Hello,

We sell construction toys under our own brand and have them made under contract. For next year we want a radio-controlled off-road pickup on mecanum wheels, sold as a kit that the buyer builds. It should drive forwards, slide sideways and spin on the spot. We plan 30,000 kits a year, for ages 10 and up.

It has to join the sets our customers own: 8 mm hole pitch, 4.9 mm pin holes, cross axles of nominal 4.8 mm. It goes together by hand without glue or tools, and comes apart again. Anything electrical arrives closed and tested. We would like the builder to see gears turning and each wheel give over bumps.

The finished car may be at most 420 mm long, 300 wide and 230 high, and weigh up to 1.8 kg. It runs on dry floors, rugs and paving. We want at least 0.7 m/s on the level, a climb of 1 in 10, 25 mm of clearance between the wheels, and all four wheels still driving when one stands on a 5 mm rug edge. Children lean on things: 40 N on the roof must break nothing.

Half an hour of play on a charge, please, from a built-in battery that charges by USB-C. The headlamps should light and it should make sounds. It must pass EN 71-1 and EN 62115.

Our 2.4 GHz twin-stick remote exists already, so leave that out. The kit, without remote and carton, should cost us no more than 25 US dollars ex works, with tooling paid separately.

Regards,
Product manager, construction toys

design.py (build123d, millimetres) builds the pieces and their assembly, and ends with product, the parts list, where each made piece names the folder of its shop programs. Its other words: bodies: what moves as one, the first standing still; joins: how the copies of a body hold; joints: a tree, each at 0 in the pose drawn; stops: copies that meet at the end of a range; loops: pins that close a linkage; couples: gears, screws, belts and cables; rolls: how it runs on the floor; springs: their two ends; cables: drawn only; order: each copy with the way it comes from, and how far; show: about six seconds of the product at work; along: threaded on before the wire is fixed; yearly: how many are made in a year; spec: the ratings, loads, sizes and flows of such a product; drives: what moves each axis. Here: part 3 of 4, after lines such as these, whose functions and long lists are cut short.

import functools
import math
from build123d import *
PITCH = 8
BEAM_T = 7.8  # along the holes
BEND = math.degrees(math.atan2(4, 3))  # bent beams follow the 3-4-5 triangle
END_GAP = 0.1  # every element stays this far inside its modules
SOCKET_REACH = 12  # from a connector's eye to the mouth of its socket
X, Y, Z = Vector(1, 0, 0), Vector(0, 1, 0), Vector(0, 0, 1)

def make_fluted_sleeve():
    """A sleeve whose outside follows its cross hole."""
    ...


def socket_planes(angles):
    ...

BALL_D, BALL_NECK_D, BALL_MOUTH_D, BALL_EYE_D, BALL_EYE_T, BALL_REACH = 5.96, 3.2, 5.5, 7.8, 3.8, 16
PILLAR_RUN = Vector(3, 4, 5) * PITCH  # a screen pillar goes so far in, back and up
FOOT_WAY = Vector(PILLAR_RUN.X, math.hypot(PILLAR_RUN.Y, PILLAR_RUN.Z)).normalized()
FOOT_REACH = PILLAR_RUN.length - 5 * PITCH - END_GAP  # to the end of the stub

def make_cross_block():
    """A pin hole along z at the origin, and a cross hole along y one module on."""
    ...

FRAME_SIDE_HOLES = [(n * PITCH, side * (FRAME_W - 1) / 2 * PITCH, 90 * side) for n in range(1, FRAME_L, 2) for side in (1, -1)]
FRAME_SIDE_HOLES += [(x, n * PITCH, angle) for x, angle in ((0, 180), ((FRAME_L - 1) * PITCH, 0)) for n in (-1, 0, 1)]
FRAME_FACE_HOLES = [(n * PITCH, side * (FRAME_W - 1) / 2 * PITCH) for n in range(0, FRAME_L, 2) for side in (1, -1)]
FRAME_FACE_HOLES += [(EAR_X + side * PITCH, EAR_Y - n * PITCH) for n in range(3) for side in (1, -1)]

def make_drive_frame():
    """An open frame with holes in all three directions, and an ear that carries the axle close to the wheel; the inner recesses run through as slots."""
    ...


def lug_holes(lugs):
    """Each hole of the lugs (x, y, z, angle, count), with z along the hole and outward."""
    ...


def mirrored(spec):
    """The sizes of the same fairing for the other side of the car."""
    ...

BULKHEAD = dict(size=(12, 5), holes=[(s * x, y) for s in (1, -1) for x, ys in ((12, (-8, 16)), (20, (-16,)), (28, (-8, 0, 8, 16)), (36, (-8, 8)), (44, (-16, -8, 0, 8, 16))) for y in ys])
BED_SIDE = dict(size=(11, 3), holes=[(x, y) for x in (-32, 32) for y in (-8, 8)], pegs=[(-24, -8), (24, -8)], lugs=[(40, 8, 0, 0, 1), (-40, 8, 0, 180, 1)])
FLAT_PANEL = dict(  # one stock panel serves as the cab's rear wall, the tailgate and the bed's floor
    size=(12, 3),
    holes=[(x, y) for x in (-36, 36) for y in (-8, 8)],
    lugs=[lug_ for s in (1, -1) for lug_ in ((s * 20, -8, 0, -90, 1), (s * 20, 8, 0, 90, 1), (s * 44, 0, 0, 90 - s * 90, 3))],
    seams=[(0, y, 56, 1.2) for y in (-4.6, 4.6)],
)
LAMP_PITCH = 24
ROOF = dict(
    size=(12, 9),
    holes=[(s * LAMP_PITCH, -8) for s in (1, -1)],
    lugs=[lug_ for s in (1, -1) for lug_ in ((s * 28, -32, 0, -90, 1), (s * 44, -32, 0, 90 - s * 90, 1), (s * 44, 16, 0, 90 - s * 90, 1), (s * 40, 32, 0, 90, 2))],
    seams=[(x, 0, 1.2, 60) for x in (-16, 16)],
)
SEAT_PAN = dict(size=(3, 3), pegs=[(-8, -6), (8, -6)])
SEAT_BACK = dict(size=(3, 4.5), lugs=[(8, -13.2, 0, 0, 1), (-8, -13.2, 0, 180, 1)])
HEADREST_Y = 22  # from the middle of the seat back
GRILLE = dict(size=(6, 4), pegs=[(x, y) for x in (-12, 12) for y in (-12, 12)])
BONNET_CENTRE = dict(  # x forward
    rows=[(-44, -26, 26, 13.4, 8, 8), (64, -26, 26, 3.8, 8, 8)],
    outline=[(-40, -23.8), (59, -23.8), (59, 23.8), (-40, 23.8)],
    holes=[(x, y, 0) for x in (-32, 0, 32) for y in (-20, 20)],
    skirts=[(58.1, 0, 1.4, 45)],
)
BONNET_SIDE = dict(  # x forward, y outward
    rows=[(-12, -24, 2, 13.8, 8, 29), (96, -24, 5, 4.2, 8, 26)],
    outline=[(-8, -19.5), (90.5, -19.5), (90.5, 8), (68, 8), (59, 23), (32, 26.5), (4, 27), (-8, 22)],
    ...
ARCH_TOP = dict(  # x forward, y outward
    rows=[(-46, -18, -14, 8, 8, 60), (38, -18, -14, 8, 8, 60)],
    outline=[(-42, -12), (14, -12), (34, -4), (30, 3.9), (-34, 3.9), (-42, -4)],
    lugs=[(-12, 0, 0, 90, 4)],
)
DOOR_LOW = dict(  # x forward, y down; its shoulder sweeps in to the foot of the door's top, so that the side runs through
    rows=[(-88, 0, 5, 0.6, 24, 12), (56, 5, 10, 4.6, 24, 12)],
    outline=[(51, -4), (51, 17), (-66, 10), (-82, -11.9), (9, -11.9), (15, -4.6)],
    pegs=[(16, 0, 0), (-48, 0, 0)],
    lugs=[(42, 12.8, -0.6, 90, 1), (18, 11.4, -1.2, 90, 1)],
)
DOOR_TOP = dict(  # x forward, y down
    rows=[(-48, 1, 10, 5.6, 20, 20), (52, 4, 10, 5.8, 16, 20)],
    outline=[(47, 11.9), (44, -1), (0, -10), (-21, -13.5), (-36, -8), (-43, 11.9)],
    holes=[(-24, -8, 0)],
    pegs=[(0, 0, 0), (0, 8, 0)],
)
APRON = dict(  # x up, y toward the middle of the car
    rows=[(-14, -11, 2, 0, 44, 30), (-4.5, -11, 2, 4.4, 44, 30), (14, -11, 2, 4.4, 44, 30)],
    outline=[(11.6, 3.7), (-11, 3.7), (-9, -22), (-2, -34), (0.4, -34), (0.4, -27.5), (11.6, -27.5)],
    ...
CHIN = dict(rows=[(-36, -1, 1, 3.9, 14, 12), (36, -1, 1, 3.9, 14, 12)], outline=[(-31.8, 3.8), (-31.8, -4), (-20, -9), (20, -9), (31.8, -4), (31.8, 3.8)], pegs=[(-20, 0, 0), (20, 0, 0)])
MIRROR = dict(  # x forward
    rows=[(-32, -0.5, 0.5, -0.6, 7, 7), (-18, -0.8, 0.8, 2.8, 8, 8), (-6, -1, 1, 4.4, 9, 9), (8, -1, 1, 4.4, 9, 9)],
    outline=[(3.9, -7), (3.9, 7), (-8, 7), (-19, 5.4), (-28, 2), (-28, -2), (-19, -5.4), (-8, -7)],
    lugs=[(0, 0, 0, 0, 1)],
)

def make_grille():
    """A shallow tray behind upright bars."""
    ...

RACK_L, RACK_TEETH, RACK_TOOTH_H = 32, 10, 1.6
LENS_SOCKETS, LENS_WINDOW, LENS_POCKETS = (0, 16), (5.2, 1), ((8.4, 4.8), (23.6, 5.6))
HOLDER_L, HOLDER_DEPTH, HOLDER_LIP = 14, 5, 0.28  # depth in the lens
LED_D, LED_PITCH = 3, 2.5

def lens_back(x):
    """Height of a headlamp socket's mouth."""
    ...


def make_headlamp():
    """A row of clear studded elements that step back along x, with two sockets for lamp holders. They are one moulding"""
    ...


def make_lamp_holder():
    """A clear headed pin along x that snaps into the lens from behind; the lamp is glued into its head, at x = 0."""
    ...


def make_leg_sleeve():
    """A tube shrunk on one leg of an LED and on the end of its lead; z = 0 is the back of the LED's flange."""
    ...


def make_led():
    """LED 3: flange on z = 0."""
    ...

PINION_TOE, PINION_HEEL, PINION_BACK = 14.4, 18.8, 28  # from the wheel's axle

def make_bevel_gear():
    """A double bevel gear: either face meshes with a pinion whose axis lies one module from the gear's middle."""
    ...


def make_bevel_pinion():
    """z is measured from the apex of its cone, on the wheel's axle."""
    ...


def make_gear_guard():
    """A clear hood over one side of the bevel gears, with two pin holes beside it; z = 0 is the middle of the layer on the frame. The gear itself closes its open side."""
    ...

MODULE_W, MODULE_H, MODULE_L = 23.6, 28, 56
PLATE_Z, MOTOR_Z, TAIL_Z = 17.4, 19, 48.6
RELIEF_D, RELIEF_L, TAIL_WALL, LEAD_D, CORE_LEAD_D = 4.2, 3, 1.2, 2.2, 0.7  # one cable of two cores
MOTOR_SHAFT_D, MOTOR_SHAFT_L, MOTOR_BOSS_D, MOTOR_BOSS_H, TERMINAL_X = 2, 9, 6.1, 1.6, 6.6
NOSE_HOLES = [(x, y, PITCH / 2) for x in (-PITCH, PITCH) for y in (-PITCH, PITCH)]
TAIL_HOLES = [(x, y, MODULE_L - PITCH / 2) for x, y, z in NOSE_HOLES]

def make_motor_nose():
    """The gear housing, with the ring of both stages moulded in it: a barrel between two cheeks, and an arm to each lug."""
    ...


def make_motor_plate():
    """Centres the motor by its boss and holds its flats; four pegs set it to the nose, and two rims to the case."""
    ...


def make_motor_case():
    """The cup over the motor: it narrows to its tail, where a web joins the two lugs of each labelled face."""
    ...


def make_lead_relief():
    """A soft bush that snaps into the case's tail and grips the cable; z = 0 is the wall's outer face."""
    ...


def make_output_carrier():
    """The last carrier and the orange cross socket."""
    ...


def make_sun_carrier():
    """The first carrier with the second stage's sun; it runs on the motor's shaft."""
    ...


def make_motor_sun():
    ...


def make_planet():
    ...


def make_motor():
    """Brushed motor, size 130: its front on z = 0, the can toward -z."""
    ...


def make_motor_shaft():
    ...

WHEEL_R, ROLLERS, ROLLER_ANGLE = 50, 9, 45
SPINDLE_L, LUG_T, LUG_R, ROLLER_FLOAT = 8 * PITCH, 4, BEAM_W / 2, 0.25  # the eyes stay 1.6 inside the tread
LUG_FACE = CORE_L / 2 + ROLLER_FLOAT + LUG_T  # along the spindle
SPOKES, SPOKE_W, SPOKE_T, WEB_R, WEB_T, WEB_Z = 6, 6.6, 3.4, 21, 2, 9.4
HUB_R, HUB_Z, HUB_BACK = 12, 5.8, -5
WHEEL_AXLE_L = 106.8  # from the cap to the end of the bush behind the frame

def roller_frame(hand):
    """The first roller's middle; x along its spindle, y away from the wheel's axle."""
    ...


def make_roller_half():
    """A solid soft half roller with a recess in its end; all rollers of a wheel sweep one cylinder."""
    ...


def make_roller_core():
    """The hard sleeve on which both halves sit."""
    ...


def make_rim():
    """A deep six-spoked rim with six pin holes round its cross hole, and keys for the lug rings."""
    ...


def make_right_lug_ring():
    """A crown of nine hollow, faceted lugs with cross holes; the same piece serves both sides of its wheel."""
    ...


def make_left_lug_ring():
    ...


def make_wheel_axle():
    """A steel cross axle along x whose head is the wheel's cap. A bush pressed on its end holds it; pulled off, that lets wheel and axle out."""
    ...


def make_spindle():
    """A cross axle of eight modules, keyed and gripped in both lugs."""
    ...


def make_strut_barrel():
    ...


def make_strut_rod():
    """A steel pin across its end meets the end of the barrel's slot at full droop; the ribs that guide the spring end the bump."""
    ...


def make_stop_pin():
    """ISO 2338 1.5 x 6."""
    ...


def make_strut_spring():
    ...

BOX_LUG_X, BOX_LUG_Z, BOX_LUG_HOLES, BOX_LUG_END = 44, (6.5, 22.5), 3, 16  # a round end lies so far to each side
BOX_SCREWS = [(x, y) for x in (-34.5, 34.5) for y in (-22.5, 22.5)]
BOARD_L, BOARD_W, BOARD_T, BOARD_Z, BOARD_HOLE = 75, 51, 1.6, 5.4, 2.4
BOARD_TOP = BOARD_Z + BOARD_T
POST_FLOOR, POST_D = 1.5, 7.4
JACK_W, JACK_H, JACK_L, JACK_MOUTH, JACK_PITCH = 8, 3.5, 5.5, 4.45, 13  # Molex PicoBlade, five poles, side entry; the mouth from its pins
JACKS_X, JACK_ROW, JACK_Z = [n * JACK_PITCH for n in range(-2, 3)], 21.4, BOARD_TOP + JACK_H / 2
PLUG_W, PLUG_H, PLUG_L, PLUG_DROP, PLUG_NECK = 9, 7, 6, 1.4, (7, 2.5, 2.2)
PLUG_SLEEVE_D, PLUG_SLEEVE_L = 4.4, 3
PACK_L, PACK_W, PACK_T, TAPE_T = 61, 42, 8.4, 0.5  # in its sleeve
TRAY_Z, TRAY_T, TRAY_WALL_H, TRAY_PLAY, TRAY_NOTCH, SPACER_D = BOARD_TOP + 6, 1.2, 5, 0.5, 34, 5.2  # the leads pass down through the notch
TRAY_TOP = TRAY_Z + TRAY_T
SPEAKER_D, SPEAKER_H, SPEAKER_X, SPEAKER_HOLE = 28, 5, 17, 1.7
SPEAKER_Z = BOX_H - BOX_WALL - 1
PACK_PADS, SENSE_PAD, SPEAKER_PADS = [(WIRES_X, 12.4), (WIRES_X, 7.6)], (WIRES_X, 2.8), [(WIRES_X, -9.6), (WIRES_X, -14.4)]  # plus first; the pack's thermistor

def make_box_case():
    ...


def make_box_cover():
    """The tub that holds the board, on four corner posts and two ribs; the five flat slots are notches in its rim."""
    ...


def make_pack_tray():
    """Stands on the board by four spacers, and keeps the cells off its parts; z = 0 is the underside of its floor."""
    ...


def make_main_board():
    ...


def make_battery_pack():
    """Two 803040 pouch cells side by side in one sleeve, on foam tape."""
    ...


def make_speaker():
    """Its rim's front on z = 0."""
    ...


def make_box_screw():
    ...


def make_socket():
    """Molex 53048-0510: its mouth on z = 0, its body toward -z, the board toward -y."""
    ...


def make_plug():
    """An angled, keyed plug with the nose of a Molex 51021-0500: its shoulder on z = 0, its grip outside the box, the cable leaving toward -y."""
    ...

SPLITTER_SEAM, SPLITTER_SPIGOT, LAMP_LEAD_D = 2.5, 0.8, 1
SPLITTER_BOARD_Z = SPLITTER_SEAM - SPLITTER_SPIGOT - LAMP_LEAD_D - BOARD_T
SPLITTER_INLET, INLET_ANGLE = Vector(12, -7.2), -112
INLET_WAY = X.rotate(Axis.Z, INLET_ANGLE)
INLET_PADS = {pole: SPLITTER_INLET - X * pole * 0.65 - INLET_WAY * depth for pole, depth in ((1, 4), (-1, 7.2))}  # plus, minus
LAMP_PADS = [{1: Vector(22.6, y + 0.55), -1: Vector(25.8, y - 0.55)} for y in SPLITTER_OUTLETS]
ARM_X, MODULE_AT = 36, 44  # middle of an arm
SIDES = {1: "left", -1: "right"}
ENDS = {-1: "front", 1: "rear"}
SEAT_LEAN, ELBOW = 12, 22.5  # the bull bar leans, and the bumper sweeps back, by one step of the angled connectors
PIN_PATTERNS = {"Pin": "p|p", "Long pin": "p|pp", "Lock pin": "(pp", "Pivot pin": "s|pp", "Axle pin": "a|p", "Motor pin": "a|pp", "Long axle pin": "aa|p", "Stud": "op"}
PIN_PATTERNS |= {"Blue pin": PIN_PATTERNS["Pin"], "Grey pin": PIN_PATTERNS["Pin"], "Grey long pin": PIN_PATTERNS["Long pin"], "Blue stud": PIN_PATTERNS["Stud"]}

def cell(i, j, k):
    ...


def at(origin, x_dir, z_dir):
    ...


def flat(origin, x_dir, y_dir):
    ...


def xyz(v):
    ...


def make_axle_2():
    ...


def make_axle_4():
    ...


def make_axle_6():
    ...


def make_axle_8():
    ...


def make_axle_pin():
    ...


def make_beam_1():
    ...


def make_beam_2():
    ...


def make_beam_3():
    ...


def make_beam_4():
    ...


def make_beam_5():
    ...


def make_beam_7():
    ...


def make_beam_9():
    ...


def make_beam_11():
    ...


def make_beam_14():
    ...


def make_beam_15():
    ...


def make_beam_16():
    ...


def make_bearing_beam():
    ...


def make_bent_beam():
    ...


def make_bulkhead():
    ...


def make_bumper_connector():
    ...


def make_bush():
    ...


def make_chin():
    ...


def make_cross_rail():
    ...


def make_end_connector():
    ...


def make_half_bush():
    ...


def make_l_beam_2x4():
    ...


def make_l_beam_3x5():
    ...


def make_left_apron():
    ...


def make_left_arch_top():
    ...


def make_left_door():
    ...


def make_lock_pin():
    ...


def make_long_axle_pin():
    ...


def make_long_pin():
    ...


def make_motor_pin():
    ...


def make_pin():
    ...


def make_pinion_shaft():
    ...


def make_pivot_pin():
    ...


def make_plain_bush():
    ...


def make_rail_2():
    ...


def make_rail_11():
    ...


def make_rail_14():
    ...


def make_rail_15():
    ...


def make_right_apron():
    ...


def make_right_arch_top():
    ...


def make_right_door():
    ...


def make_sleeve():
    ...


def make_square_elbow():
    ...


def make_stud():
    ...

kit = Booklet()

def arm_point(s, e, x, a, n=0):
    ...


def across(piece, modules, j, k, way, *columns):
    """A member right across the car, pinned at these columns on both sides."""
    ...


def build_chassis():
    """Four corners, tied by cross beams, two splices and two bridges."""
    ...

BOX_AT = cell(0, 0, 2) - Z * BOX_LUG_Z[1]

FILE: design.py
def build_battery_box():
    for s in SIDES:
        for j in (-1, 1):
            kit.fit("Black beam 3", at(cell(s * 5.5, j, 3), X * s, Z), -Z, cell(s * 7.5, j, 3))
    for j in (-1, 1):
        across("Black beam 14", 14, j, 4, Z, 6.5)
    kit.pins("Pin", -Z, *[cell(s * 5.5, j, 3) for s in SIDES for j in (-1, 1)])
    place = Pos(BOX_AT)
    mouths = [at(BOX_AT + Vector(x, -JACK_ROW - JACK_MOUTH, JACK_Z), X, -Y) for x in JACKS_X]
    kit.begin("battery box")
    kit.put("Box cover", place)
    kit.begin("board")
    board = kit.put("Main board", place * Pos(Z=BOARD_Z))
    jacks = [kit.put("Socket", mouth, Z) for mouth in mouths]
    kit.end(Z)
    shelf = kit.put("Pack tray", place * Pos(Z=TRAY_Z), Z)
    pack = kit.put("Battery pack", place * Pos(Z=TRAY_TOP), Z)
    kit.begin("top")
    case = kit.put("Box case", place)
    speaker = kit.put("Speaker", place * Pos(SPEAKER_X, 0, SPEAKER_Z), -Z)
    kit.end(Z)
    kit.way_in([kit.copy("Box screw", place * Pos(x, y, BOARD_Z - POST_FLOOR) * Rot(X=180)) for x, y in BOX_SCREWS], -Z)
    kit.end(-Z * 60)
    kit.joins += [[speaker, case, "glue"], [pack, shelf, "glue"]]  # the pack sits on foam tape and peels off
    for mouth, jack in zip(mouths, jacks):
        kit.joins += [[jack, board, "solder"], [kit.put("Plug", mouth, [-Y * 5.6, -Z * 30]), jack, "press"]]


def leg(way):
    """Direction of an arch's leg, forward (-1) or back (1)."""
    return Vector(0, way * math.cos(math.radians(BEND)), -math.sin(math.radians(BEND)))


def build_side(s):
    """The layers of one flank, from the chassis rail outward: arches, doors and sill."""
    out, side = X * s, SIDES[s].capitalize()
    c = lambda i, j, k: cell(s * i, j, k)
    for j, way, pinned in ((-14, -Y, (-14, -17)), (-8, -Y, (-8, -11)), (12, Y, (12, 14)), (16, Y, (16, 17))):
        kit.fit("L beam 2x4", flat(c(8.5, j, 4), way, -Z), out, c(8.5, j, 3))
        kit.pins("Pin", out, *[c(8.5, n, 4) for n in pinned])
    kit.put("L beam 2x4", flat(c(8.5, -5, 3), Z, Y), out)
    kit.put("Black beam 4", at(c(8.5, 4, 3), Z, X), out)
    kit.put("L beam 2x4", flat(c(8.5, 9, 3), Z, -Y), out)
    kit.pins("Long pin", out, *[c(7.5, j, 3) for j in (-4, 4, 8)])
    kit.put("Rail 15", at(c(9.5, -6, 3), Y, Z), out)
    kit.fit("Black beam 5", at(c(9.5, -5, 4), Y, Z), Z, c(9.5, -5, 4), c(9.5, -1, 4))
    kit.fit("Yellow beam 9", at(c(9.5, 0, 4), Y, Z), Z, c(9.5, 1, 4), c(9.5, 7, 4))
    # Front arch
    kit.put("Black beam 11", at(c(9.5, -17, 4), Y, X), out)
    kit.pins("Long pin", out, *[c(9.5, j, 4) for j in (-15, -13, -10)], reverse=True)
    kit.pins("Pin", out, c(9.5, -9, 4), c(9.5, -7, 4))
    kit.begin("arch liner")
    kit.put("Black beam 3", at(c(9.5, -17, 4) + leg(-1) * PITCH, leg(-1), X))
    kit.pins("Long pin", out, *[c(9.5, -17, 4) + leg(-1) * n * PITCH for n in (1, 2)], reverse=True)
    kit.put("Black bent beam", flat(c(10.5, -17, 4), Y, -Z), out)
    kit.end(out)
    kit.put(f"{side} arch top", at(c(10.5, -13, 4), -Y, Z), out)
    kit.begin("hanger")
    kit.put("Black beam 4", at(c(9.5, -7, 0), Z, X))
    kit.fit("Yellow L beam 3x5", flat(c(10.5, -7, 4), -Z, -Y), out, c(10.5, -7, 1), c(10.5, -7, 3))
    kit.end(out)
    kit.pins("Axle pin", out, c(10.5, -12, 4))
    kit.fit("Yellow bent beam", flat(c(11.5, -17, 4), Y, -Z), out, c(11.5, -16, 4))
    kit.put("Grey axle 2", at(c(10, -14, 4), out, Z), out)
    kit.put("Yellow beam 1", at(c(11.5, -13, 4), Y, X), out)
    kit.put("Yellow bent beam", flat(c(11.5, -9, 4), -Y, -Z), out)
    # Rear arch
    kit.begin("hanger")
    kit.put("Black beam 4", at(c(8.5, 10, 0), Z, X))
    kit.fit("Yellow L beam 3x5", flat(c(9.5, 10, 4), -Z, Y), out, c(9.5, 10, 1), c(9.5, 10, 3))
    kit.end(out)
    kit.put("Yellow beam 7", at(c(9.5, 13, 4), Y, X), out)
    kit.pins("Long pin", out, *[c(9.5, j, 4) for j in (11, 13, 15, 18, 19)], reverse=True)
    kit.pins("Grey long pin", out, c(9.5, 10, 0), reverse=True)
    for i in (10.5, 11.5):
        kit.put("Yellow bent beam", flat(c(i, 11, 4), Y, -Z), out)
        kit.put("Yellow bent beam", flat(c(i, 20, 4), -Y, -Z), out)
        kit.fit("Yellow beam 2", at(c(i, 15, 4), Y, X), out, *[c(i, 16, 4)] * (i > 11))
    for j in (14, 17):
        kit.put("Grey axle 2", at(c(10, j, 4), out, Z), out)
    kit.put(f"{side} door", at(c(10.5, 0, 3), -Y, out), out)
    # Sill bar
    kit.put("Black beam 1", at(c(10.5, 10, 0), Y, X), out)
    kit.pins("Grey pin", out, c(10.5, -7, 0))
    kit.begin("sill bar")
    kit.put("Black end connector", at(c(11.5, -7, 0), Y, X))
    kit.put("Black axle 8", at(c(11.5, -6.5, 0), Y, X), Y)
    kit.thread(c(11.5, -5.5, 0), Y, X, *["Fluted sleeve"] * 3, "Black sleeve")
    kit.put("Black axle 8", at(c(11.5, 1.5, 0), Y, X), Y)
    kit.put("Black end connector", at(c(11.5, 10, 0), -Y, X), Y)
    kit.end(out)


LAMPS = []


def build_lamp(rear, lens, carrier):
    """The holder's shank grips the carrier, which is caught between its head and the lens."""
    kit.begin("lamp")
    holder = kit.put("Lamp holder", at(rear, -Y, X))
    led = kit.put("LED", at(rear + Y, X, -Y), Y)
    kit.joins += [[led, holder, "glue"], [holder, lens, "snap"], [holder, carrier, "press"]]
    for pole in (1, -1):
        kit.joins.append([kit.put("Leg sleeve", at(rear + Y + X * pole * LED_PITCH / 2, X, Y), Y * 10), led, "press"])
    kit.end(Y * 16)
    LAMPS.append(rear + Y * 5)


def build_front():
    """Bulkhead, grille, bumper, bull bar and headlamps."""
    ahead = -Y
    bulkhead = kit.fit("Bulkhead", at(cell(0, -18, 3), X, ahead), ahead, *[cell(s * 4.5, -18, k) for s in SIDES for k in (2, 4)])
    kit.put("Grille", at(cell(0, -19, 3.5), X, ahead), ahead)
    kit.put("Chin", at(cell(0, -19, 1), X, ahead), ahead)
    for s in SIDES:
        out, side = X * s, SIDES[s].capitalize()
        c = lambda i, j, k: cell(s * i, j, k)
        kit.pins("Long axle pin", ahead, c(3.5, -18, 2))
        kit.pins("Pin", ahead, *[c(3.5, -18, k) for k in (3, 4, 5)])
        kit.begin("grille post")
        kit.put("Black axle 4", at(c(4.5, -19, 0.5), Z, X))
        kit.put("Black plain bush", at(c(4.5, -19, 1), Z, X), -Z)
        for k, colour in ((2, "Grey"), (3, "Black"), (4, "Black")):
            kit.put(f"{colour} cross block", at(c(3.5, -19, k), out, Y), Z)
        kit.end(ahead)
        kit.put("Black cross block", at(c(3.5, -19, 5), out, Y), ahead)
        kit.pins("Axle pin", Z, c(4.5, -19, 5), reverse=True)
        kit.put(f"{side} apron", at(c(5.5, -19, 1), Z, ahead), ahead)
        swept = out * math.cos(math.radians(ELBOW)) + Y * math.sin(math.radians(ELBOW))
        kit.pins("Long pin", Z, c(6.5, -19, 2), reverse=True)
        for k in (3, 4):
            kit.begin("bumper bar")
            kit.put("Bumper connector", flat(c(6.5, -19, k), -out, Y))
            kit.thread(c(6.5, -19, k) + swept * PITCH / 2, swept, Z, "Black plain bush", "Black plain bush")
            kit.end(Z)
        rears = [c(5.5, -19, 5) + out * x + Y * (HOLDER_L - HOLDER_DEPTH - lens_back(x)) for x in LENS_SOCKETS]
        kit.begin("headlamp")
        lens = kit.put("Headlamp", at(c(5.5, -19, 5), out, ahead))
        backing = kit.put("Black beam 2", at(rears[1] + ahead * (HOLDER_L - HOLDER_DEPTH - PITCH / 2 - END_GAP), out, Y), Y)
        build_lamp(rears[1], lens, backing)
        kit.end(ahead)
        build_lamp(rears[0], lens, bulkhead)
    kit.begin("grille bar")
    kit.link(cell(-4.5, -19, 6), cell(4.5, -19, 6), Z, 8, ("Black sleeve", "Black bush", "Black bush", "Black sleeve"))
    kit.end(Z)
    rise = ahead * math.sin(math.radians(ELBOW)) + Z * math.cos(math.radians(ELBOW))
    foot = lambda s: cell(s * 3.5, -21, 2)
    top = lambda s: foot(s) + rise * 2 * SOCKET_REACH
    kit.begin("bull bar")
    kit.put("Grey square elbow", flat(top(1), -X, -rise))
    kit.put("Grey axle 6", at(top(1) - X * PITCH / 2, -X, rise), -X)
    kit.thread(top(1) - X * SOCKET_REACH, -X, rise, "Grey sleeve")
    kit.put("Grey square elbow", flat(top(-1), X, -rise), -X)
    for s in SIDES:
        kit.begin("leg")
        kit.put("Bull bar elbow", flat(foot(s), Y, Z))
        kit.thread(foot(s) + rise * PITCH / 2, rise, X, "Grey plain bush")
        kit.end(-rise)
    kit.end(ahead)


SPLITTER_AT = at(cell(0.5, -9, 5), -Y, Z)


def build_bonnet():
    kit.pins("Pin", Z, cell(0.5, -9, 4))
    kit.begin("splitter")
    base = kit.put("Splitter base", SPLITTER_AT)
    kit.put("Splitter board", SPLITTER_AT * Pos(Z=SPLITTER_BOARD_Z), Z)
    kit.joins.append([base, kit.put("Splitter lid", SPLITTER_AT, Z), "weld"])  # ultrasonic
    kit.end(Z)
    for s in SIDES:
        for i in (2.5, 5.5):
            kit.fit("Black beam 9", at(cell(s * i, -15, 5), Y, Z), Z, cell(s * i, -15, 5), cell(s * i, -9, 5))
        kit.fit(f"{SIDES[s].capitalize()} bonnet side", at(cell(s * 5.5, -7, 6), -Y, Z), Z, cell(s * 5.5, -7, 6))
    kit.fit("Bonnet centre", at(cell(0, -11, 6), -Y, Z), Z, *[cell(s * 2.5, j, 6) for s in SIDES for j in (-11, -7)])


def build_seat(s):
    lean = math.radians(SEAT_LEAN)
    up = Vector(0, math.sin(lean), math.cos(lean))
    pivot = cell(s * 3.5, 2, 5)
    middle = pivot - up * SEAT_BACK["lugs"][0][1]
    head = middle + up * HEADREST_Y
    kit.put("Seat pan", at(cell(s * 3.5, -0.25, 5), X, Z), Z)
    kit.pins("Pin", Z, *[cell(s * i, j, 4) for i in (1.5, 5.5) for j in (-1, 1)])
    kit.begin("seat back")
    kit.put("Seat back", flat(middle, -X, up))
    kit.pins("Long pin", X, head - X * PITCH)
    for way in (X, -X):
        kit.put("Black beam 1", at(head + way * PITCH, Y, X), way)
        kit.fit("Rail 4", at(pivot + way * 2 * PITCH, -Y, Z), way, pivot + way * 2 * PITCH)
    kit.end(Z * 60)


def build_bed():
    """Floor, tailgate and the cab's rear wall from stock panels and beams."""
    kit.pins("Pin", Z, *[cell(s * 4.5, j, 4) for s in SIDES for j in (13, 17)])
    kit.begin("bed floor")
    kit.put("Bed floor", at(cell(0, 15, 5), X, Z))
    for e in ENDS:
        kit.fit("Bed floor", at(cell(0, 15 + 3 * e, 5), X, Z), Y * e, *[cell(s * 2.5, 15 + 2 * e, 5) for s in SIDES])
        kit.fit("Black beam 12", at(cell(-5.5, 15 + 5 * e, 5), X, Y), Y * e, *[cell(s * 2.5, 15 + 5 * e, 5) for s in SIDES])
    kit.end(Z)
    kit.pins("Long pin", Z, cell(-3.5, 9, 4), cell(3.5, 9, 4), reverse=True)
    for k in (5, 6):
        across("Black beam 12", 12, 9, k, Z)
    kit.fit("Cab wall", at(cell(0, 9, 8), X, -Y), Z, cell(-2.5, 9, 7), cell(2.5, 9, 7))
    kit.put("Tailgate", at(cell(0, 21, 6), -X, Y), Z)
    for s in SIDES:
        out = X * s
        c = lambda i, j, k: cell(s * i, j, k)
        kit.pins("Long pin", out, c(5.5, 21, 5), c(5.5, 21, 7), reverse=True)
        for i in (6.5, 7.5):
            kit.put("Yellow beam 3", at(c(i, 21, 5), Z, X), out)
        kit.fit("Black beam 11", at(c(6.5, 10, 5), Y, Z), Z, c(6.5, 13, 5), c(6.5, 17, 5))
        kit.put("Rail 11", at(c(7.5, 10, 5), Y, Z), Z)
        kit.put("Bed side", at(c(8.5, 15, 6), Y * s, out), out)
        kit.begin("roll bar")  # a stay, and half of the tube that lies behind the top of the rear wall
        kit.link(c(6.5, 10, 10), c(6.5, 19, 7), X, 8, ("Grey bush",), colour="Grey")
        kit.pins("Long pin", out, c(6.5, 19, 7), reverse=True)
        kit.put("Yellow beam 1", at(c(7.5, 19, 7), Y, X), out)
        kit.pins("Axle pin", -out, c(6.5, 10, 10))
        kit.put("Straight connector", at(c(4.5, 10, 10), X, Y), -out)
        kit.put("Black axle 2", at(c(4, 10, 10), -out, Z), -out)
        kit.put("Black end connector", at(c(1.5, 10, 10), out, Y), -out)
        kit.end([-out * 9, Z * 60])
        kit.fit("Black beam 2", at(c(4.5, 9, 10), Z, Y), -Y, c(4.5, 9, 10), pin="Blue pin")
        kit.put("Black beam 6", at(c(8.5, 9, 7), (c(5.5, 9, 11) - c(8.5, 9, 7)).normalized(), Y), -Y * 20)
        kit.pins("Lock pin", -Y, c(8.5, 10, 7))


def build_roof():
    kit.begin("roof")
    kit.put("Roof", at(cell(0, 4, 11), X, Z))
    for s in SIDES:
        c = lambda i, j, k: cell(s * i, j, k)
        kit.pins("Pin", X * s, c(5.5, 0, 11), c(5.5, 6, 11))
        kit.begin("roof rail")
        kit.put("Black end connector", at(c(6.5, 0, 11), Y, X))
        kit.put("Black axle 5", at(c(6.5, 0.5, 11), Y, X), Y)
        kit.thread(c(6.5, 1.5, 11), Y, X, "Black plain bush", "Black sleeve")
        kit.put("Straight connector", at(c(6.5, 6, 11), Y, X), Y)
        kit.put("Black axle 2", at(c(6.5, 6.5, 11), Y, X), Y)
        kit.thread(c(6.5, 7.5, 11), Y, X, "Black plain bush")
        kit.end(X * s)
    kit.pins("Blue pin", -Y, cell(-3.5, 0, 11))
    kit.pins("Pin", -Y, cell(3.5, 0, 11))
    kit.begin("header")
    kit.put("Roof rack", at(cell(0, -1, 11), X, -Y))
    for s in SIDES:
        kit.put("Black axle 2", at(cell(s, -1, 11), X * s, Z), X * s)
        kit.put("Straight connector", at(cell(s * 3.5, -1, 11), X, Y), X * s)
    kit.end(-Y)
    lamps = [cell(0, 2, 13) + X * n * LAMP_PITCH for n in (-1, 0, 1)]
    for lamp in lamps[::2]:
        kit.pins("Axle pin", Z, lamp + Y * PITCH - Z * 2 * PITCH)
        kit.put("Black end connector", at(lamp + Y * PITCH, -Z, Y), Z)
        kit.pins("Long axle pin", -Y, lamp + Y * PITCH)
    kit.begin("lamp bar")
    kit.put("Straight connector", at(lamps[1], X, Y))
    for s in SIDES:
        kit.put("Black axle 2", at(lamps[1] + X * s * PITCH / 2, X * s, Z), X * s)
        kit.put("Black end connector", at(lamps[1 + s], -X * s, Y), X * s)
    kit.end(-Y)
    kit.pins("Axle pin", -Y, lamps[1])
    for lamp in lamps:
        kit.put("Roof lamp", at(lamp - Y * PITCH, X, -Y), -Y)
    kit.end(Z)
    for s in SIDES:
        out = X * s
        c = lambda i, j, k: cell(s * i, j, k)
        kit.pins("Lock pin", Y, c(4.5, 8, 11), c(5.5, 8, 11))
        kit.put(f"{SIDES[s].capitalize()} door top", at(c(9.5, 4, 6), -Y, out), out)
        foot, run = c(9.5, -5, 6), Vector(-s * PILLAR_RUN.X, PILLAR_RUN.Y, PILLAR_RUN.Z)
        top, down = foot + run, -run.normalized()
        eye = (out - down * out.dot(down)).normalized()
        kit.begin("screen pillar")
        kit.put("Ball socket", at(top, down, eye))
        kit.put("Black axle 4", at(top + down * PITCH, down, eye), down)
        kit.thread(top + down * BALL_REACH, down, eye, "Black sleeve", "Black sleeve")
        kit.put("Pillar foot", flat(foot, -out, Vector(0, run.Y, run.Z).normalized()), down)
        kit.put("Ball axle", at(top, -out, Z), -eye)
        kit.put("Black plain bush", at(c(5.5, -1, 11), X, Z), -out)
        kit.end(out)
        kit.pins("Motor pin", out, c(8.5, -5, 6))  # through the pillar's foot, in line with the dashboard's rail
        kit.put("Black cross block", at(c(10.5, -5, 7), -Z, Y), out)
        kit.fit("Mirror", at(c(10.5, -4, 7), -Y, Z), Y, c(10.5, -4, 7), pin="Blue pin")


build_chassis()
build_battery_box()
for side in SIDES:
    build_side(side)
build_front()
build_bonnet()
for side in SIDES:
    build_seat(side)
build_bed()
build_roof()


# ---- The pieces ----
BLACK, YELLOW, GREY, BLUE, RED, WHITE = "#1d1d20 plastic", "#f3cf1c plastic", "#b9bcc0 plastic", "#2f6cc6 plastic", "#c4161c plastic", "white plastic"
PIECES = {
    "Black beam 16": {"folder": "beam_16", "material": "ABS", "finish": BLACK},
    "Pin": {"folder": "pin", "material": "acetal (POM)", "finish": BLACK},
    "Drive frame": {"folder": "drive_frame", "material": "acetal (POM)", "finish": BLACK},
    "Blue pin": {"folder": "pin", "material": "acetal (POM)", "finish": BLUE},
    "Black beam 4": {"folder": "beam_4", "material": "ABS", "finish": BLACK},
    "Bevel gear": {"folder": "bevel_gear", "material": "PA6", "finish": BLACK},
    "Blue stud": {"folder": "stud", "material": "acetal (POM)", "finish": BLUE},
    "Black sleeve": {"folder": "sleeve", "material": "ABS", "finish": BLACK},
    "Rim": {"folder": "rim", "material": "ABS", "finish": BLACK},
    "Right-hand lug ring": {"folder": "right_lug_ring", "material": "ABS", "finish": BLACK},
    "Roller core": {"folder": "roller_core", "material": "PA6", "finish": BLACK},
    "Roller half": {"folder": "roller_half", "material": "TPE", "finish": "#26262a rubber"},
    "Spindle": {"folder": "spindle", "material": "acetal (POM)", "finish": GREY},
    "Stud": {"folder": "stud", "material": "acetal (POM)", "finish": GREY},
    "Wheel axle": {"folder": "wheel_axle", "material": "steel", "finish": "zinc steel"},
    "Black half bush": {"folder": "half_bush", "material": "ABS", "finish": BLACK},
    "Bevel pinion": {"folder": "bevel_pinion", "material": "acetal (POM)", "finish": BLACK},
    "Bearing beam": {"folder": "bearing_beam", "material": "acetal (POM)", "finish": BLACK},
    "Pinion shaft": {"folder": "pinion_shaft", "material": "PA6-GF30", "finish": RED},
    "Motor pin": {"folder": "motor_pin", "material": "acetal (POM)", "finish": BLUE},
    "Motor nose": {"folder": "motor_nose", "material": "PA6", "finish": GREY},
    "Output carrier": {"folder": "output_carrier", "material": "acetal (POM)", "finish": "orange plastic"},
    "Planet": {"folder": "planet", "material": "PA6", "finish": WHITE},
    "Sun carrier": {"folder": "sun_carrier", "material": "acetal (POM)", "finish": WHITE},
    "Motor": {"bought": "small brushed DC motor 130, 6 V, 12500 rpm", "material": "steel", "finish": "zinc steel", "grams": 16.6},
    "Motor shaft": {"bought": "small brushed DC motor 130, 6 V, 12500 rpm", "material": "steel", "finish": "steel", "grams": 0.3},
    "Motor plate": {"folder": "motor_plate", "material": "ABS", "finish": GREY},
    "Motor sun": {"folder": "motor_sun", "material": "acetal (POM)", "finish": WHITE},
    "Motor case": {"folder": "motor_case", "material": "ABS", "finish": GREY},

    "Lead relief": {"folder": "lead_relief", "material": "TPE", "finish": "black rubber"},
    "Gear guard": {"folder": "gear_guard", "material": "PC", "finish": "clear"},
    "Rail 11": {"folder": "rail_11", "material": "ABS", "finish": BLACK},
    "Long axle pin": {"folder": "long_axle_pin", "material": "acetal (POM)", "finish": BLUE},
    "Strut rod": {"folder": "strut_rod", "material": "acetal (POM)", "finish": GREY},
    "Strut spring": {"folder": "strut_spring", "material": "spring steel", "finish": "steel"},
    "Strut barrel": {"folder": "strut_barrel", "material": "PA6", "finish": GREY},
    "Stop pin": {"bought": "ISO2338 1.5x6"},
    "Rail 2": {"folder": "rail_2", "material": "ABS", "finish": BLACK},
    "Black beam 1": {"folder": "beam_1", "material": "ABS", "finish": BLACK},
    "Lock pin": {"folder": "lock_pin", "material": "acetal (POM)", "finish": BLACK},
    "Pivot pin": {"folder": "pivot_pin", "material": "acetal (POM)", "finish": GREY},
    "Rail 14": {"folder": "rail_14", "material": "ABS", "finish": BLACK},
    "Black beam 3": {"folder": "beam_3", "material": "ABS", "finish": BLACK},
    "Left-hand lug ring": {"folder": "left_lug_ring", "material": "ABS", "finish": BLACK},
    "Long pin": {"folder": "long_pin", "material": "acetal (POM)", "finish": BLUE},
    "Cross rail": {"folder": "cross_rail", "material": "ABS", "finish": BLACK},
    "Black beam 15": {"folder": "beam_15", "material": "ABS", "finish": BLACK},
    "Black beam 14": {"folder": "beam_14", "material": "ABS", "finish": BLACK},
    "Box case": {"folder": "box_case", "material": "ABS", "finish": BLACK},
    "Speaker": {"bought": "toy speaker 28 mm, 32 ohm 0.25 W", "material": "steel", "finish": "zinc steel", "grams": 5.5},
    "Main board": {"folder": "main_board", "material": "FR4", "finish": "green"},
    "Box cover": {"folder": "box_cover", "material": "ABS", "finish": BLACK},
    "Battery pack": {"bought": "lithium-polymer battery pack 2S 803040, 7.4 V 1 Ah 10C, with 6 A protection and balancing board, 10k thermistor and three leads", "material": "cells in aluminium foil", "finish": "aluminium", "grams": 42},
    "Pack tray": {"folder": "pack_tray", "material": "ABS", "finish": BLACK},
    "Socket": {"bought": "board socket Molex 53048-0510, 5 poles, 1.25 mm pitch, 1 A a pole", "material": "PA6", "finish": BLACK, "grams": 0.2},
    "Box screw": {"bought": "TAPPING 2.2x16"},
    "Plug": {"bought": "angled keyed plug, 5 poles, 1.25 mm pitch, 1 A a pole", "material": "PVC", "finish": BLACK, "grams": 0.8},
    "L beam 2x4": {"folder": "l_beam_2x4", "material": "ABS", "finish": BLACK},
    "Rail 15": {"folder": "rail_15", "material": "ABS", "finish": BLACK},
    "Black beam 5": {"folder": "beam_5", "material": "ABS", "finish": BLACK},
    "Yellow beam 9": {"folder": "beam_9", "material": "ABS", "finish": YELLOW},
    "Black beam 11": {"folder": "beam_11", "material": "ABS", "finish": BLACK},
    "Black bent beam": {"folder": "bent_beam", "material": "ABS", "finish": BLACK},
    "Left arch top": {"folder": "left_arch_top", "material": "ABS", "finish": YELLOW},
    "Yellow L beam 3x5": {"folder": "l_beam_3x5", "material": "ABS", "finish": YELLOW},
    "Axle pin": {"folder": "axle_pin", "material": "acetal (POM)", "finish": BLUE},
    "Yellow bent beam": {"folder": "bent_beam", "material": "ABS", "finish": YELLOW},
    "Grey axle 2": {"folder": "axle_2", "material": "acetal (POM)", "finish": GREY},
    "Yellow beam 1": {"folder": "beam_1", "material": "ABS", "finish": YELLOW},
    "Yellow beam 7": {"folder": "beam_7", "material": "ABS", "finish": YELLOW},
    "Grey long pin": {"folder": "long_pin", "material": "acetal (POM)", "finish": GREY},
    "Yellow beam 2": {"folder": "beam_2", "material": "ABS", "finish": YELLOW},
    "Left door": {"folder": "left_door", "material": "ABS", "finish": YELLOW},
    "Grey pin": {"folder": "pin", "material": "acetal (POM)", "finish": GREY},
    "Black end connector": {"folder": "end_connector", "material": "ABS", "finish": BLACK},
    "Black axle 8": {"folder": "axle_8", "material": "acetal (POM)", "finish": BLACK},
    "Fluted sleeve": {"folder": "fluted_sleeve", "material": "ABS", "finish": BLACK},
    "Right arch top": {"folder": "right_arch_top", "material": "ABS", "finish": YELLOW},
    "Right door": {"folder": "right_door", "material": "ABS", "finish": YELLOW},
    "Bulkhead": {"folder": "bulkhead", "material": "ABS", "finish": BLACK},
    "Grille": {"folder": "grille", "material": "ABS", "finish": BLACK},
    "Chin": {"folder": "chin", "material": "ABS", "finish": BLACK},
    "Black axle 4": {"folder": "axle_4", "material": "acetal (POM)", "finish": BLACK},
    "Black plain bush": {"folder": "plain_bush", "material": "ABS", "finish": BLACK},
    "Grey cross block": {"folder": "cross_block", "material": "ABS", "finish": GREY},
    "Black cross block": {"folder": "cross_block", "material": "ABS", "finish": BLACK},
    "Left apron": {"folder": "left_apron", "material": "ABS", "finish": BLACK},
    "Bumper connector": {"folder": "bumper_connector", "material": "ABS", "finish": BLACK},
    "Headlamp": {"folder": "headlamp", "material": "PC", "finish": "clear"},
    "Black beam 2": {"folder": "beam_2", "material": "ABS", "finish": BLACK},
    "Lamp holder": {"folder": "lamp_holder", "material": "PC", "finish": "clear"},
    "LED": {"bought": "LED 3", "finish": "clear"},
    "Leg sleeve": {"bought": "heat-shrink tube 1.2 mm, shrinks to 0.6", "material": "polyolefin", "finish": "black rubber", "grams": 0.01},
    "Right apron": {"folder": "right_apron", "material": "ABS", "finish": BLACK},
    "Black bush": {"folder": "bush", "material": "ABS", "finish": BLACK},
    "Grey square elbow": {"folder": "square_elbow", "material": "ABS", "finish": GREY},
    "Grey axle 6": {"folder": "axle_6", "material": "acetal (POM)", "finish": GREY},
    "Grey sleeve": {"folder": "sleeve", "material": "ABS", "finish": GREY},
    "Bull bar elbow": {"folder": "bull_bar_elbow", "material": "ABS", "finish": GREY},
    "Grey plain bush": {"folder": "plain_bush", "material": "ABS", "finish": GREY},
    "Splitter base": {"folder": "splitter_base", "material": "ABS", "finish": BLACK},
    "Splitter board": {"folder": "splitter_board", "material": "FR4", "finish": "green"},
    "Splitter lid": {"folder": "splitter_lid", "material": "ABS", "finish": BLACK},
    "Black beam 9": {"folder": "beam_9", "material": "ABS", "finish": BLACK},
    "Left bonnet side": {"folder": "left_bonnet_side", "material": "ABS", "finish": YELLOW},
    "Right bonnet side": {"folder": "right_bonnet_side", "material": "ABS", "finish": YELLOW},
    "Bonnet centre": {"folder": "bonnet_centre", "material": "ABS", "finish": YELLOW},
    "Seat pan": {"folder": "seat_pan", "material": "ABS", "finish": BLUE},
    "Seat back": {"folder": "seat_back", "material": "ABS", "finish": BLUE},
    "Rail 4": {"folder": "rail_4", "material": "ABS", "finish": BLACK},
    "Bed floor": {"folder": "flat_panel", "material": "ABS", "finish": BLACK},
    "Black beam 12": {"folder": "beam_12", "material": "ABS", "finish": BLACK},
    "Cab wall": {"folder": "flat_panel", "material": "ABS", "finish": BLACK},
    "Tailgate": {"folder": "flat_panel", "material": "ABS", "finish": YELLOW},
    "Yellow beam 3": {"folder": "beam_3", "material": "ABS", "finish": YELLOW},
    "Grey end connector": {"folder": "end_connector", "material": "ABS", "finish": GREY},
    "Grey axle 8": {"folder": "axle_8", "material": "acetal (POM)", "finish": GREY},
    "Grey bush": {"folder": "bush", "material": "ABS", "finish": GREY},
    "Bed side": {"folder": "bed_side", "material": "ABS", "finish": YELLOW},
    "Roof": {"folder": "roof", "material": "ABS", "finish": BLACK},
    "Black axle 5": {"folder": "axle_5", "material": "acetal (POM)", "finish": BLACK},
    "Roof rack": {"folder": "roof_rack", "material": "ABS", "finish": BLACK},
    "Black axle 2": {"folder": "axle_2", "material": "acetal (POM)", "finish": BLACK},
    "Straight connector": {"folder": "straight_connector", "material": "ABS", "finish": BLACK},
    "Roof lamp": {"folder": "roof_lamp", "material": "PC", "finish": "clear"},
    "Black beam 6": {"folder": "beam_6", "material": "ABS", "finish": BLACK},
    "Left door top": {"folder": "left_door_top", "material": "ABS", "finish": YELLOW},
    "Ball socket": {"folder": "ball_socket", "material": "ABS", "finish": BLACK},
    "Pillar foot": {"folder": "pillar_foot", "material": "ABS", "finish": BLACK},
    "Ball axle": {"folder": "ball_axle", "material": "acetal (POM)", "finish": BLACK},
    "Mirror": {"folder": "mirror", "material": "ABS", "finish": BLACK},
    "Right door top": {"folder": "right_door_top", "material": "ABS", "finish": YELLOW},
}


def row(count, angle=0):
    return [("pin", (n * PITCH * math.cos(math.radians(angle)), n * PITCH * math.sin(math.radians(angle)), 0)) for n in range(count)]


def shaft(length):
    return [("axle", (0, 0, 0), (length, 0, 0))]


def shanks(pattern):
    """A pin's end shanks snap in by their lips; a middle shank grips."""
    return shaft(pattern.count("a") * PITCH) + [("grip" if pattern[n : n + 2] == "pp" else "lip", ((sum(c in "psa" for c in pattern[:n]) + 0.5) * PITCH, 0, 0)) for n, letter in enumerate(pattern) if letter in "ps"]


def sockets(*angles, stub=None):
    arm = [("axle", (0, 0, 0), tuple((Rot(Z=stub) * Pos(2.5 * PITCH)).position))] if stub else []
    return row(1) + [("cross", tuple((m * Pos(Z=PITCH)).position)) for m in socket_planes(angles)] + arm


def fittings(spec):
    holes = [(*p, 0)[:3] for p in spec.get("holes", ())] + [tuple(m.position) for m in lug_holes(spec.get("lugs", ()))]
    return [("pin", p) for p in holes] + [("lip", (p[0], p[1], -PITCH)) for p in spec.get("pegs", ())]


def lug_seats(hand):
    seat = roller_frame(hand).location * Pos(LUG_FACE - LUG_T / 2)
    return [("cross", tuple((Rot(Z=360 * n / ROLLERS) * seat).position)) for n in range(ROLLERS)]


# What each moulding joins by: pin holes and cross holes; lips and axles
FEATURES = {
    "beam_16": row(16),
    "pin": shanks(PIN_PATTERNS["Pin"]),
    "drive_frame": [("pin", (x, y, 0)) for x, y, *_ in FRAME_FACE_HOLES + FRAME_SIDE_HOLES],
    "beam_4": row(4),
    "bevel_gear": [("cross", (0, 0, 0)), ("pin", (0, PITCH, 0)), ("pin", (0, -PITCH, 0))],
    "stud": shanks(PIN_PATTERNS["Stud"]),
    "sleeve": [("cross", (0, 0, 0))],
    "fluted_sleeve": [("cross", (0, 0, 0))],
    "rim": [("pin", (PITCH * math.cos(a), PITCH * math.sin(a), HUB_Z)) for a in (n * 2 * math.pi / SPOKES for n in range(SPOKES))] + [("cross", (0, 0, HUB_Z + z)) for z in (-1, 1)],
    "right_lug_ring": lug_seats(1),
    "spindle": shaft(SPINDLE_L),
    "wheel_axle": shaft(WHEEL_AXLE_L),
    "half_bush": [("cross", (0, 0, 0))],
    "bevel_pinion": [("cross", (0, 0, PINION_HEEL))],
    "bearing_beam": row(3),
    "gear_guard": [("pin", (x, 0, 0)) for x in (-PITCH, PITCH)],
    "pinion_shaft": shaft(5 * PITCH),
    "motor_pin": shanks(PIN_PATTERNS["Motor pin"]),
    "motor_nose": [("pin", p) for p in NOSE_HOLES] + [("cross", (x, 0, PITCH / 2)) for x in (-PITCH, PITCH)],
    "output_carrier": [("cross", (0, 0, PITCH / 2))],
    "motor_case": [("pin", p) for p in TAIL_HOLES],
    "rail_11": row(11),
    "long_axle_pin": shanks(PIN_PATTERNS["Long axle pin"]),
    "strut_rod": row(1),
    "strut_barrel": row(1),
    "beam_1": row(1),
    "lock_pin": shanks(PIN_PATTERNS["Lock pin"]),
    "pivot_pin": shanks(PIN_PATTERNS["Pivot pin"]),
    "rail_14": row(14),
    "beam_3": row(3),
    "left_lug_ring": lug_seats(-1),
    "long_pin": shanks(PIN_PATTERNS["Long pin"]),
    "cross_rail": row(16),
    "beam_15": row(15),
    "beam_14": row(14),
    "box_case": [("pin", (s * BOX_LUG_X, y, BOX_LUG_Z[1])) for s in SIDES for y in (-PITCH, PITCH)],
    "l_beam_2x4": row(4) + row(2, 90)[1:],
    "l_beam_3x5": row(5) + row(3, 90)[1:],
    "rail_15": row(15),
    "beam_5": row(5),
    "beam_9": row(9),
    "beam_11": row(11),
    "bent_beam": row(3) + row(3, 180 - BEND)[1:] + [("cross", (3 * PITCH, 0, 0))],
    "left_arch_top": fittings(ARCH_TOP),
    "axle_pin": shanks(PIN_PATTERNS["Axle pin"]),
    "axle_2": shaft(2 * PITCH),
    "beam_7": row(7),
    "beam_2": row(2),
    "left_door": fittings(DOOR_LOW),
    "end_connector": sockets(0),
    "axle_8": shaft(8 * PITCH),
    "right_arch_top": fittings(mirrored(ARCH_TOP)),
    "right_door": fittings(mirrored(DOOR_LOW)),
    "bulkhead": fittings(BULKHEAD),
    "grille": fittings(GRILLE),
    "chin": fittings(CHIN),
    "axle_4": shaft(4 * PITCH),
    "plain_bush": [("cross", (0, 0, 0))],
    "cross_block": row(1) + [("cross", (PITCH, 0, 0))],
    "left_apron": fittings(APRON),
    "bumper_connector": sockets(0, stub=180 - ELBOW),
    "right_apron": fittings(mirrored(APRON)),
    "bush": [("cross", (0, 0, 0))],
    "square_elbow": sockets(0, 90),
    "axle_5": shaft(5 * PITCH),
    "axle_6": shaft(6 * PITCH),
    "bull_bar_elbow": sockets(0, stub=90 + ELBOW),
    "splitter_base": row(1),
    "left_bonnet_side": fittings(BONNET_SIDE),
    "right_bonnet_side": fittings(mirrored(BONNET_SIDE)),
    "bonnet_centre": fittings(BONNET_CENTRE),
    "seat_pan": fittings(SEAT_PAN),
    "seat_back": fittings(SEAT_BACK) + [("pin", (0, HEADREST_Y, 0))],
    "rail_4": row(4),
    "rail_2": row(2),
    "flat_panel": fittings(FLAT_PANEL),
    "beam_12": row(12),
    "bed_side": fittings(BED_SIDE),
    "pillar_foot": row(1) + [("axle", (0, 0, 0), tuple(FOOT_WAY * FOOT_REACH))],
    "roof": fittings(ROOF),
    "roof_rack": [("cross", (s * (RACK_L - PITCH) / 2, 0, 0)) for s in SIDES],
    "straight_connector": sockets(0, 180),
    "roof_lamp": [("cross", (0, 0, 0))],
    "beam_6": row(6),
    "left_door_top": fittings(DOOR_TOP),
    "ball_socket": [("pin", (0, 0, 0)), ("cross", (BALL_REACH - PITCH / 2, 0, 0))],
    "ball_axle": [("lip", (0, 0, 0))] + shaft(2.5 * PITCH),
    "mirror": fittings(MIRROR),
    "right_door_top": fittings(mirrored(DOOR_TOP)),
}


def find_joins():
    """Every shank that sits in a pin hole, and every axle that passes a cross hole."""
    found = {kind: [] for kind in ("pin", "cross", "lip", "grip", "axle")}
    for name, place in kit.where.items():
        plane = Plane(place)
        origin, *axes = (tuple(v) for v in (plane.origin, plane.x_dir, plane.y_dir, plane.z_dir))
        for kind, *points in FEATURES.get(PIECES[name.rpartition("-")[0]].get("folder"), ()):
            found[kind].append((name, *[[origin[n] + sum(c * axis[n] for c, axis in zip(p, axes)) for n in range(3)] for p in points]))
    joins = [[name, other, how] for kind, how in (("lip", "snap"), ("grip", "press")) for name, p in found[kind] for other, q in found["pin"] if math.dist(p, q) < 0.3]
    joins += [[name, other, "press"] for name, a, b in found["axle"] for other, q in found["cross"] if math.dist(a, q) + math.dist(q, b) < math.dist(a, b) + 0.01]
    return [list(join) for join in dict.fromkeys(map(tuple, joins))]


# Supply: the protected 7.4 V pack feeds the board through a 4 A resettable fuse and a transistor that the power switch works, 4.5 A at most; a regulator gives the controller, its 2.4 GHz receiver and the speaker 3.3 V, 0.1 A.
# Charging: 5 V, 0.9 A from a USB-C socket, which is dead when unplugged, to a step-up charger on the board, 0.5 A, which watches the pack's thermistor; the pack balances its own cells. The motors rest meanwhile.
# Motors, 1 A each when blocked: four bridges of 4 A transistors, interlocked; each has a resettable fuse (holds 0.3 A, trips at 0.6), a plug and a cable of two cores. The controller reads the pack's volts, pulses to a mean of 6 V, and ramps up in half a second, which keeps the arms off their stops.
# A motor runs both ways, so no diode lies across it: its current freewheels through the body diodes of the bridge's four MOSFETs into the rail's capacitors.
# The power switch is an angled slide switch, whose lever stands 1.5 out of a window in the box's back.
# Lamps: one transistor and fuse, the middle plug, and a resistor each in the splitter, 13 mA. Speaker: one transistor.
# The controller's program and the remote are left out. There is no brake, encoder or stop button: the power switch cuts the drives
CABLES = []
PACK_LEAD_D = 1.3


def lead(d, colour, corners, first="frame", radius=3.75):
    """A lead by these corners, each one rounded by radius diameters; up to its first bend it lies on the body first."""
    ways = [(b - a).normalized() for a, b in zip(corners, corners[1:])]
    points = [(corners[0], ways[0])]
    for corner, a, b in zip(corners[1:], ways, ways[1:]):
        half = math.radians(a.get_angle(b)) / 2
        bend = radius * d
        crown = corner + (b - a).normalized() * bend * (1 / math.cos(half) - 1)
        points += [(corner - a * bend * math.tan(half), a), (crown, (a + b).normalized()), (corner + b * bend * math.tan(half), b)]
    points.append((corners[-1], ways[-1]))
    CABLES.append({"d": d, "finish": f"{colour} rubber", "through": [[first if n < 2 else "frame", xyz(p), xyz(way)] for n, (p, way) in enumerate(points)]})


def plug_end(jack, aside=0.0):
    """Where a cable leaves a plug's sleeve."""
    return BOX_AT + Vector(JACKS_X[jack] + aside, -JACK_ROW - JACK_MOUTH - PLUG_NECK[2] - PLUG_L / 2, JACK_Z - PLUG_DROP - PLUG_H / 2 - PLUG_SLEEVE_L)


def level(point, z):
    return Vector(point.X, point.Y, z)


for e in ENDS:
    for s in SIDES:
        arm, low, plug = f"{ENDS[e]} {SIDES[s]} arm", BOX_AT.Z - PITCH, plug_end(2 + s * (2 if e > 0 else 1))
        in_module = lambda x, z: arm_point(s, e, ARM_X + x, MODULE_AT + z)
        sheath, bend = TAIL_Z - TAIL_WALL - 1.1, in_module(0, MODULE_L + 12.4)
        lead(LEAD_D, "black", [in_module(0, sheath), bend, level(bend, low), level(plug, low), plug], arm)
        for pole, colour in ((1, "red"), (-1, "black")):  # its two cores, to the motor's tabs
            lead(CORE_LEAD_D, colour, [in_module(pole * x, sheath - CORE_LEAD_D / 2) for x in (LEAD_D / 4, TERMINAL_X - 0.2)], arm)
on_splitter = lambda p: (SPLITTER_AT * Pos(p.X, p.Y, SPLITTER_BOARD_Z + BOARD_T + LAMP_LEAD_D / 2)).position
for pole, pad in INLET_PADS.items():
    plug, outside = plug_end(2, -pole * 0.55), on_splitter(SPLITTER_INLET - X * pole * 0.65 + INLET_WAY * 6)
    riser = Vector(plug.X, -52, outside.Z)
    lead(LAMP_LEAD_D, "black", [plug, level(plug, BOX_AT.Z - 4), level(riser, BOX_AT.Z - 4), riser, Vector(outside.X, -64, outside.Z), outside, on_splitter(pad)])
    for lamp, pads in zip(sorted(LAMPS, key=lambda lamp: lamp.X), LAMP_PADS):
        s, inner = math.copysign(1, lamp.X), abs(lamp.X) < 50
        start, pin_end = on_splitter(pads[pole]), lamp + X * pole * LED_PITCH / 2
        y = (-128 if inner else -113) + s * pole * 0.55
        over = start.Z if inner else cell(0, 0, 5).Z + BEAM_T / 2 + 1.4  # the outer lamp's leads pass over the bonnet's beams
        rise = [] if inner else [Vector(start.X, -104, start.Z)]
        fall = [] if inner else [Vector(pin_end.X, -123, pin_end.Z)]
        lead(LAMP_LEAD_D, "black", [start, *rise, Vector(start.X, y, over), Vector(pin_end.X, y, pin_end.Z if inner else over), *fall, pin_end])
pack_z = TRAY_TOP + TAPE_T + PACK_T / 2
for d, colour, (x, y) in zip((PACK_LEAD_D, PACK_LEAD_D, LAMP_LEAD_D), ("red", "black", "white"), (*PACK_PADS, SENSE_PAD)):
    lead(d, colour, [BOX_AT + Vector(*p) for p in ((PACK_L / 2, y, pack_z), (x, y, pack_z), (x, y, BOARD_TOP))], radius=3.4)
for colour, (x, y), tab, turn in zip(("black", "red"), SPEAKER_PADS, (-1.2, 1.2), (-4, -8)):  # the speaker's loops let the box open
    z = SPEAKER_Z - 3.1 - LAMP_LEAD_D / 2
    lead(LAMP_LEAD_D, colour, [BOX_AT + Vector(*p) for p in ((SPEAKER_X - 8, tab, z), (turn, tab, z), (turn, y, z), (x, y, z), (x, y, BOARD_TOP))])

if __name__ == "__main__":
    shape = functools.cache(lambda maker: maker())
    assembly = Compound(children=[
        *[place * shape(make_beam_16) for place in kit.places["Black beam 16"]],  # Black beam 16
        *[place * shape(make_pin) for place in kit.places["Pin"]],  # Pin
        *[place * shape(make_drive_frame) for place in kit.places["Drive frame"]],  # Drive frame
        *[place * shape(make_pin) for place in kit.places["Blue pin"]],  # Blue pin
        *[place * shape(make_beam_4) for place in kit.places["Black beam 4"]],  # Black beam 4
        *[place * shape(make_bevel_gear) for place in kit.places["Bevel gear"]],  # Bevel gear
        *[place * shape(make_stud) for place in kit.places["Blue stud"]],  # Blue stud
        *[place * shape(make_sleeve) for place in kit.places["Black sleeve"]],  # Black sleeve
        *[place * shape(make_rim) for place in kit.places["Rim"]],  # Rim
        *[place * shape(make_right_lug_ring) for place in kit.places["Right-hand lug ring"]],  # Right-hand lug ring
        *[place * shape(make_roller_core) for place in kit.places["Roller core"]],  # Roller core
        *[place * shape(make_roller_half) for place in kit.places["Roller half"]],  # Roller half
        *[place * shape(make_spindle) for place in kit.places["Spindle"]],  # Spindle
        *[place * shape(make_stud) for place in kit.places["Stud"]],  # Stud
        *[place * shape(make_wheel_axle) for place in kit.places["Wheel axle"]],  # Wheel axle
        *[place * shape(make_half_bush) for place in kit.places["Black half bush"]],  # Black half bush
        *[place * shape(make_bevel_pinion) for place in kit.places["Bevel pinion"]],  # Bevel pinion
        *[place * shape(make_bearing_beam) for place in kit.places["Bearing beam"]],  # Bearing beam
        *[place * shape(make_pinion_shaft) for place in kit.places["Pinion shaft"]],  # Pinion shaft
        *[place * shape(make_motor_pin) for place in kit.places["Motor pin"]],  # Motor pin
        *[place * shape(make_motor_nose) for place in kit.places["Motor nose"]],  # Motor nose
        *[place * shape(make_output_carrier) for place in kit.places["Output carrier"]],  # Output carrier
        *[place * shape(make_planet) for place in kit.places["Planet"]],  # Planet
        *[place * shape(make_sun_carrier) for place in kit.places["Sun carrier"]],  # Sun carrier
        *[place * shape(make_motor) for place in kit.places["Motor"]],  # Motor
        *[place * shape(make_motor_shaft) for place in kit.places["Motor shaft"]],  # Motor shaft
        *[place * shape(make_motor_plate) for place in kit.places["Motor plate"]],  # Motor plate
        *[place * shape(make_motor_sun) for place in kit.places["Motor sun"]],  # Motor sun
        *[place * shape(make_motor_case) for place in kit.places["Motor case"]],  # Motor case
        *[place * shape(make_lead_relief) for place in kit.places["Lead relief"]],  # Lead relief
        *[place * shape(make_gear_guard) for place in kit.places["Gear guard"]],  # Gear guard
        *[place * shape(make_rail_11) for place in kit.places["Rail 11"]],  # Rail 11
        *[place * shape(make_long_axle_pin) for place in kit.places["Long axle pin"]],  # Long axle pin
        *[place * shape(make_strut_rod) for place in kit.places["Strut rod"]],  # Strut rod
        *[place * shape(make_strut_spring) for place in kit.places["Strut spring"]],  # Strut spring
        *[place * shape(make_strut_barrel) for place in kit.places["Strut barrel"]],  # Strut barrel
        *[place * shape(make_stop_pin) for place in kit.places["Stop pin"]],  # Stop pin
        *[place * shape(make_rail_2) for place in kit.places["Rail 2"]],  # Rail 2
        *[place * shape(make_beam_1) for place in kit.places["Black beam 1"]],  # Black beam 1
        *[place * shape(make_lock_pin) for place in kit.places["Lock pin"]],  # Lock pin
        *[place * shape(make_pivot_pin) for place in kit.places["Pivot pin"]],  # Pivot pin
        *[place * shape(make_rail_14) for place in kit.places["Rail 14"]],  # Rail 14
        *[place * shape(make_beam_3) for place in kit.places["Black beam 3"]],  # Black beam 3
        *[place * shape(make_left_lug_ring) for place in kit.places["Left-hand lug ring"]],  # Left-hand lug ring
        *[place * shape(make_long_pin) for place in kit.places["Long pin"]],  # Long pin
        *[place * shape(make_cross_rail) for place in kit.places["Cross rail"]],  # Cross rail
        *[place * shape(make_beam_15) for place in kit.places["Black beam 15"]],  # Black beam 15
        *[place * shape(make_beam_14) for place in kit.places["Black beam 14"]],  # Black beam 14
        *[place * shape(make_box_case) for place in kit.places["Box case"]],  # Box case
        *[place * shape(make_speaker) for place in kit.places["Speaker"]],  # Speaker
        *[place * shape(make_main_board) for place in kit.places["Main board"]],  # Main board
        *[place * shape(make_box_cover) for place in kit.places["Box cover"]],  # Box cover
        *[place * shape(make_battery_pack) for place in kit.places["Battery pack"]],  # Battery pack
        *[place * shape(make_pack_tray) for place in kit.places["Pack tray"]],  # Pack tray
        *[place * shape(make_socket) for place in kit.places["Socket"]],  # Socket
        *[place * shape(make_box_screw) for place in kit.places["Box screw"]],  # Box screw
        *[place * shape(make_plug) for place in kit.places["Plug"]],  # Plug
        *[place * shape(make_l_beam_2x4) for place in kit.places["L beam 2x4"]],  # L beam 2x4
        *[place * shape(make_rail_15) for place in kit.places["Rail 15"]],  # Rail 15
        *[place * shape(make_beam_5) for place in kit.places["Black beam 5"]],  # Black beam 5
        *[place * shape(make_beam_9) for place in kit.places["Yellow beam 9"]],  # Yellow beam 9
        *[place * shape(make_beam_11) for place in kit.places["Black beam 11"]],  # Black beam 11
        *[place * shape(make_bent_beam) for place in kit.places["Black bent beam"]],  # Black bent beam
        *[place * shape(make_left_arch_top) for place in kit.places["Left arch top"]],  # Left arch top
        *[place * shape(make_l_beam_3x5) for place in kit.places["Yellow L beam 3x5"]],  # Yellow L beam 3x5
        *[place * shape(make_axle_pin) for place in kit.places["Axle pin"]],  # Axle pin
        *[place * shape(make_bent_beam) for place in kit.places["Yellow bent beam"]],  # Yellow bent beam
        *[place * shape(make_axle_2) for place in kit.places["Grey axle 2"]],  # Grey axle 2
        *[place * shape(make_beam_1) for place in kit.places["Yellow beam 1"]],  # Yellow beam 1
        *[place * shape(make_beam_7) for place in kit.places["Yellow beam 7"]],  # Yellow beam 7
        *[place * shape(make_long_pin) for place in kit.places["Grey long pin"]],  # Grey long pin
        *[place * shape(make_beam_2) for place in kit.places["Yellow beam 2"]],  # Yellow beam 2
        *[place * shape(make_left_door) for place in kit.places["Left door"]],  # Left door
        *[place * shape(make_pin) for place in kit.places["Grey pin"]],  # Grey pin
        *[place * shape(make_end_connector) for place in kit.places["Black end connector"]],  # Black end connector
        *[place * shape(make_axle_8) for place in kit.places["Black axle 8"]],  # Black axle 8
        *[place * shape(make_fluted_sleeve) for place in kit.places["Fluted sleeve"]],  # Fluted sleeve
        *[place * shape(make_right_arch_top) for place in kit.places["Right arch top"]],  # Right arch top
        *[place * shape(make_right_door) for place in kit.places["Right door"]],  # Right door
        *[place * shape(make_bulkhead) for place in kit.places["Bulkhead"]],  # Bulkhead
        *[place * shape(make_grille) for place in kit.places["Grille"]],  # Grille
        *[place * shape(make_chin) for place in kit.places["Chin"]],  # Chin
        *[place * shape(make_axle_4) for place in kit.places["Black axle 4"]],  # Black axle 4
        *[place * shape(make_plain_bush) for place in kit.places["Black plain bush"]],  # Black plain bush
        *[place * shape(make_cross_block) for place in kit.places["Grey cross block"]],  # Grey cross block
        *[place * shape(make_cross_block) for place in kit.places["Black cross block"]],  # Black cross block
        *[place * shape(make_left_apron) for place in kit.places["Left apron"]],  # Left apron
        *[place * shape(make_bumper_connector) for place in kit.places["Bumper connector"]],  # Bumper connector
        *[place * shape(make_headlamp) for place in kit.places["Headlamp"]],  # Headlamp
        *[place * shape(make_beam_2) for place in kit.places["Black beam 2"]],  # Black beam 2
        *[place * shape(make_lamp_holder) for place in kit.places["Lamp holder"]],  # Lamp holder
        *[place * shape(make_led) for place in kit.places["LED"]],  # LED
        *[place * shape(make_leg_sleeve) for place in kit.places["Leg sleeve"]],  # Leg sleeve
        *[place * shape(make_right_apron) for place in kit.places["Right apron"]],  # Right apron

        *[place * shape(make_bush) for place in kit.places["Black bush"]],  # Black bush
        *[place * shape(make_square_elbow) for place in kit.places["Grey square elbow"]],  # Grey square elbow
        *[place * shape(make_axle_6) for place in kit.places["Grey axle 6"]],  # Grey axle 6
        *[place * shape(make_sleeve) for place in kit.places["Grey sleeve"]],  # Grey sleeve
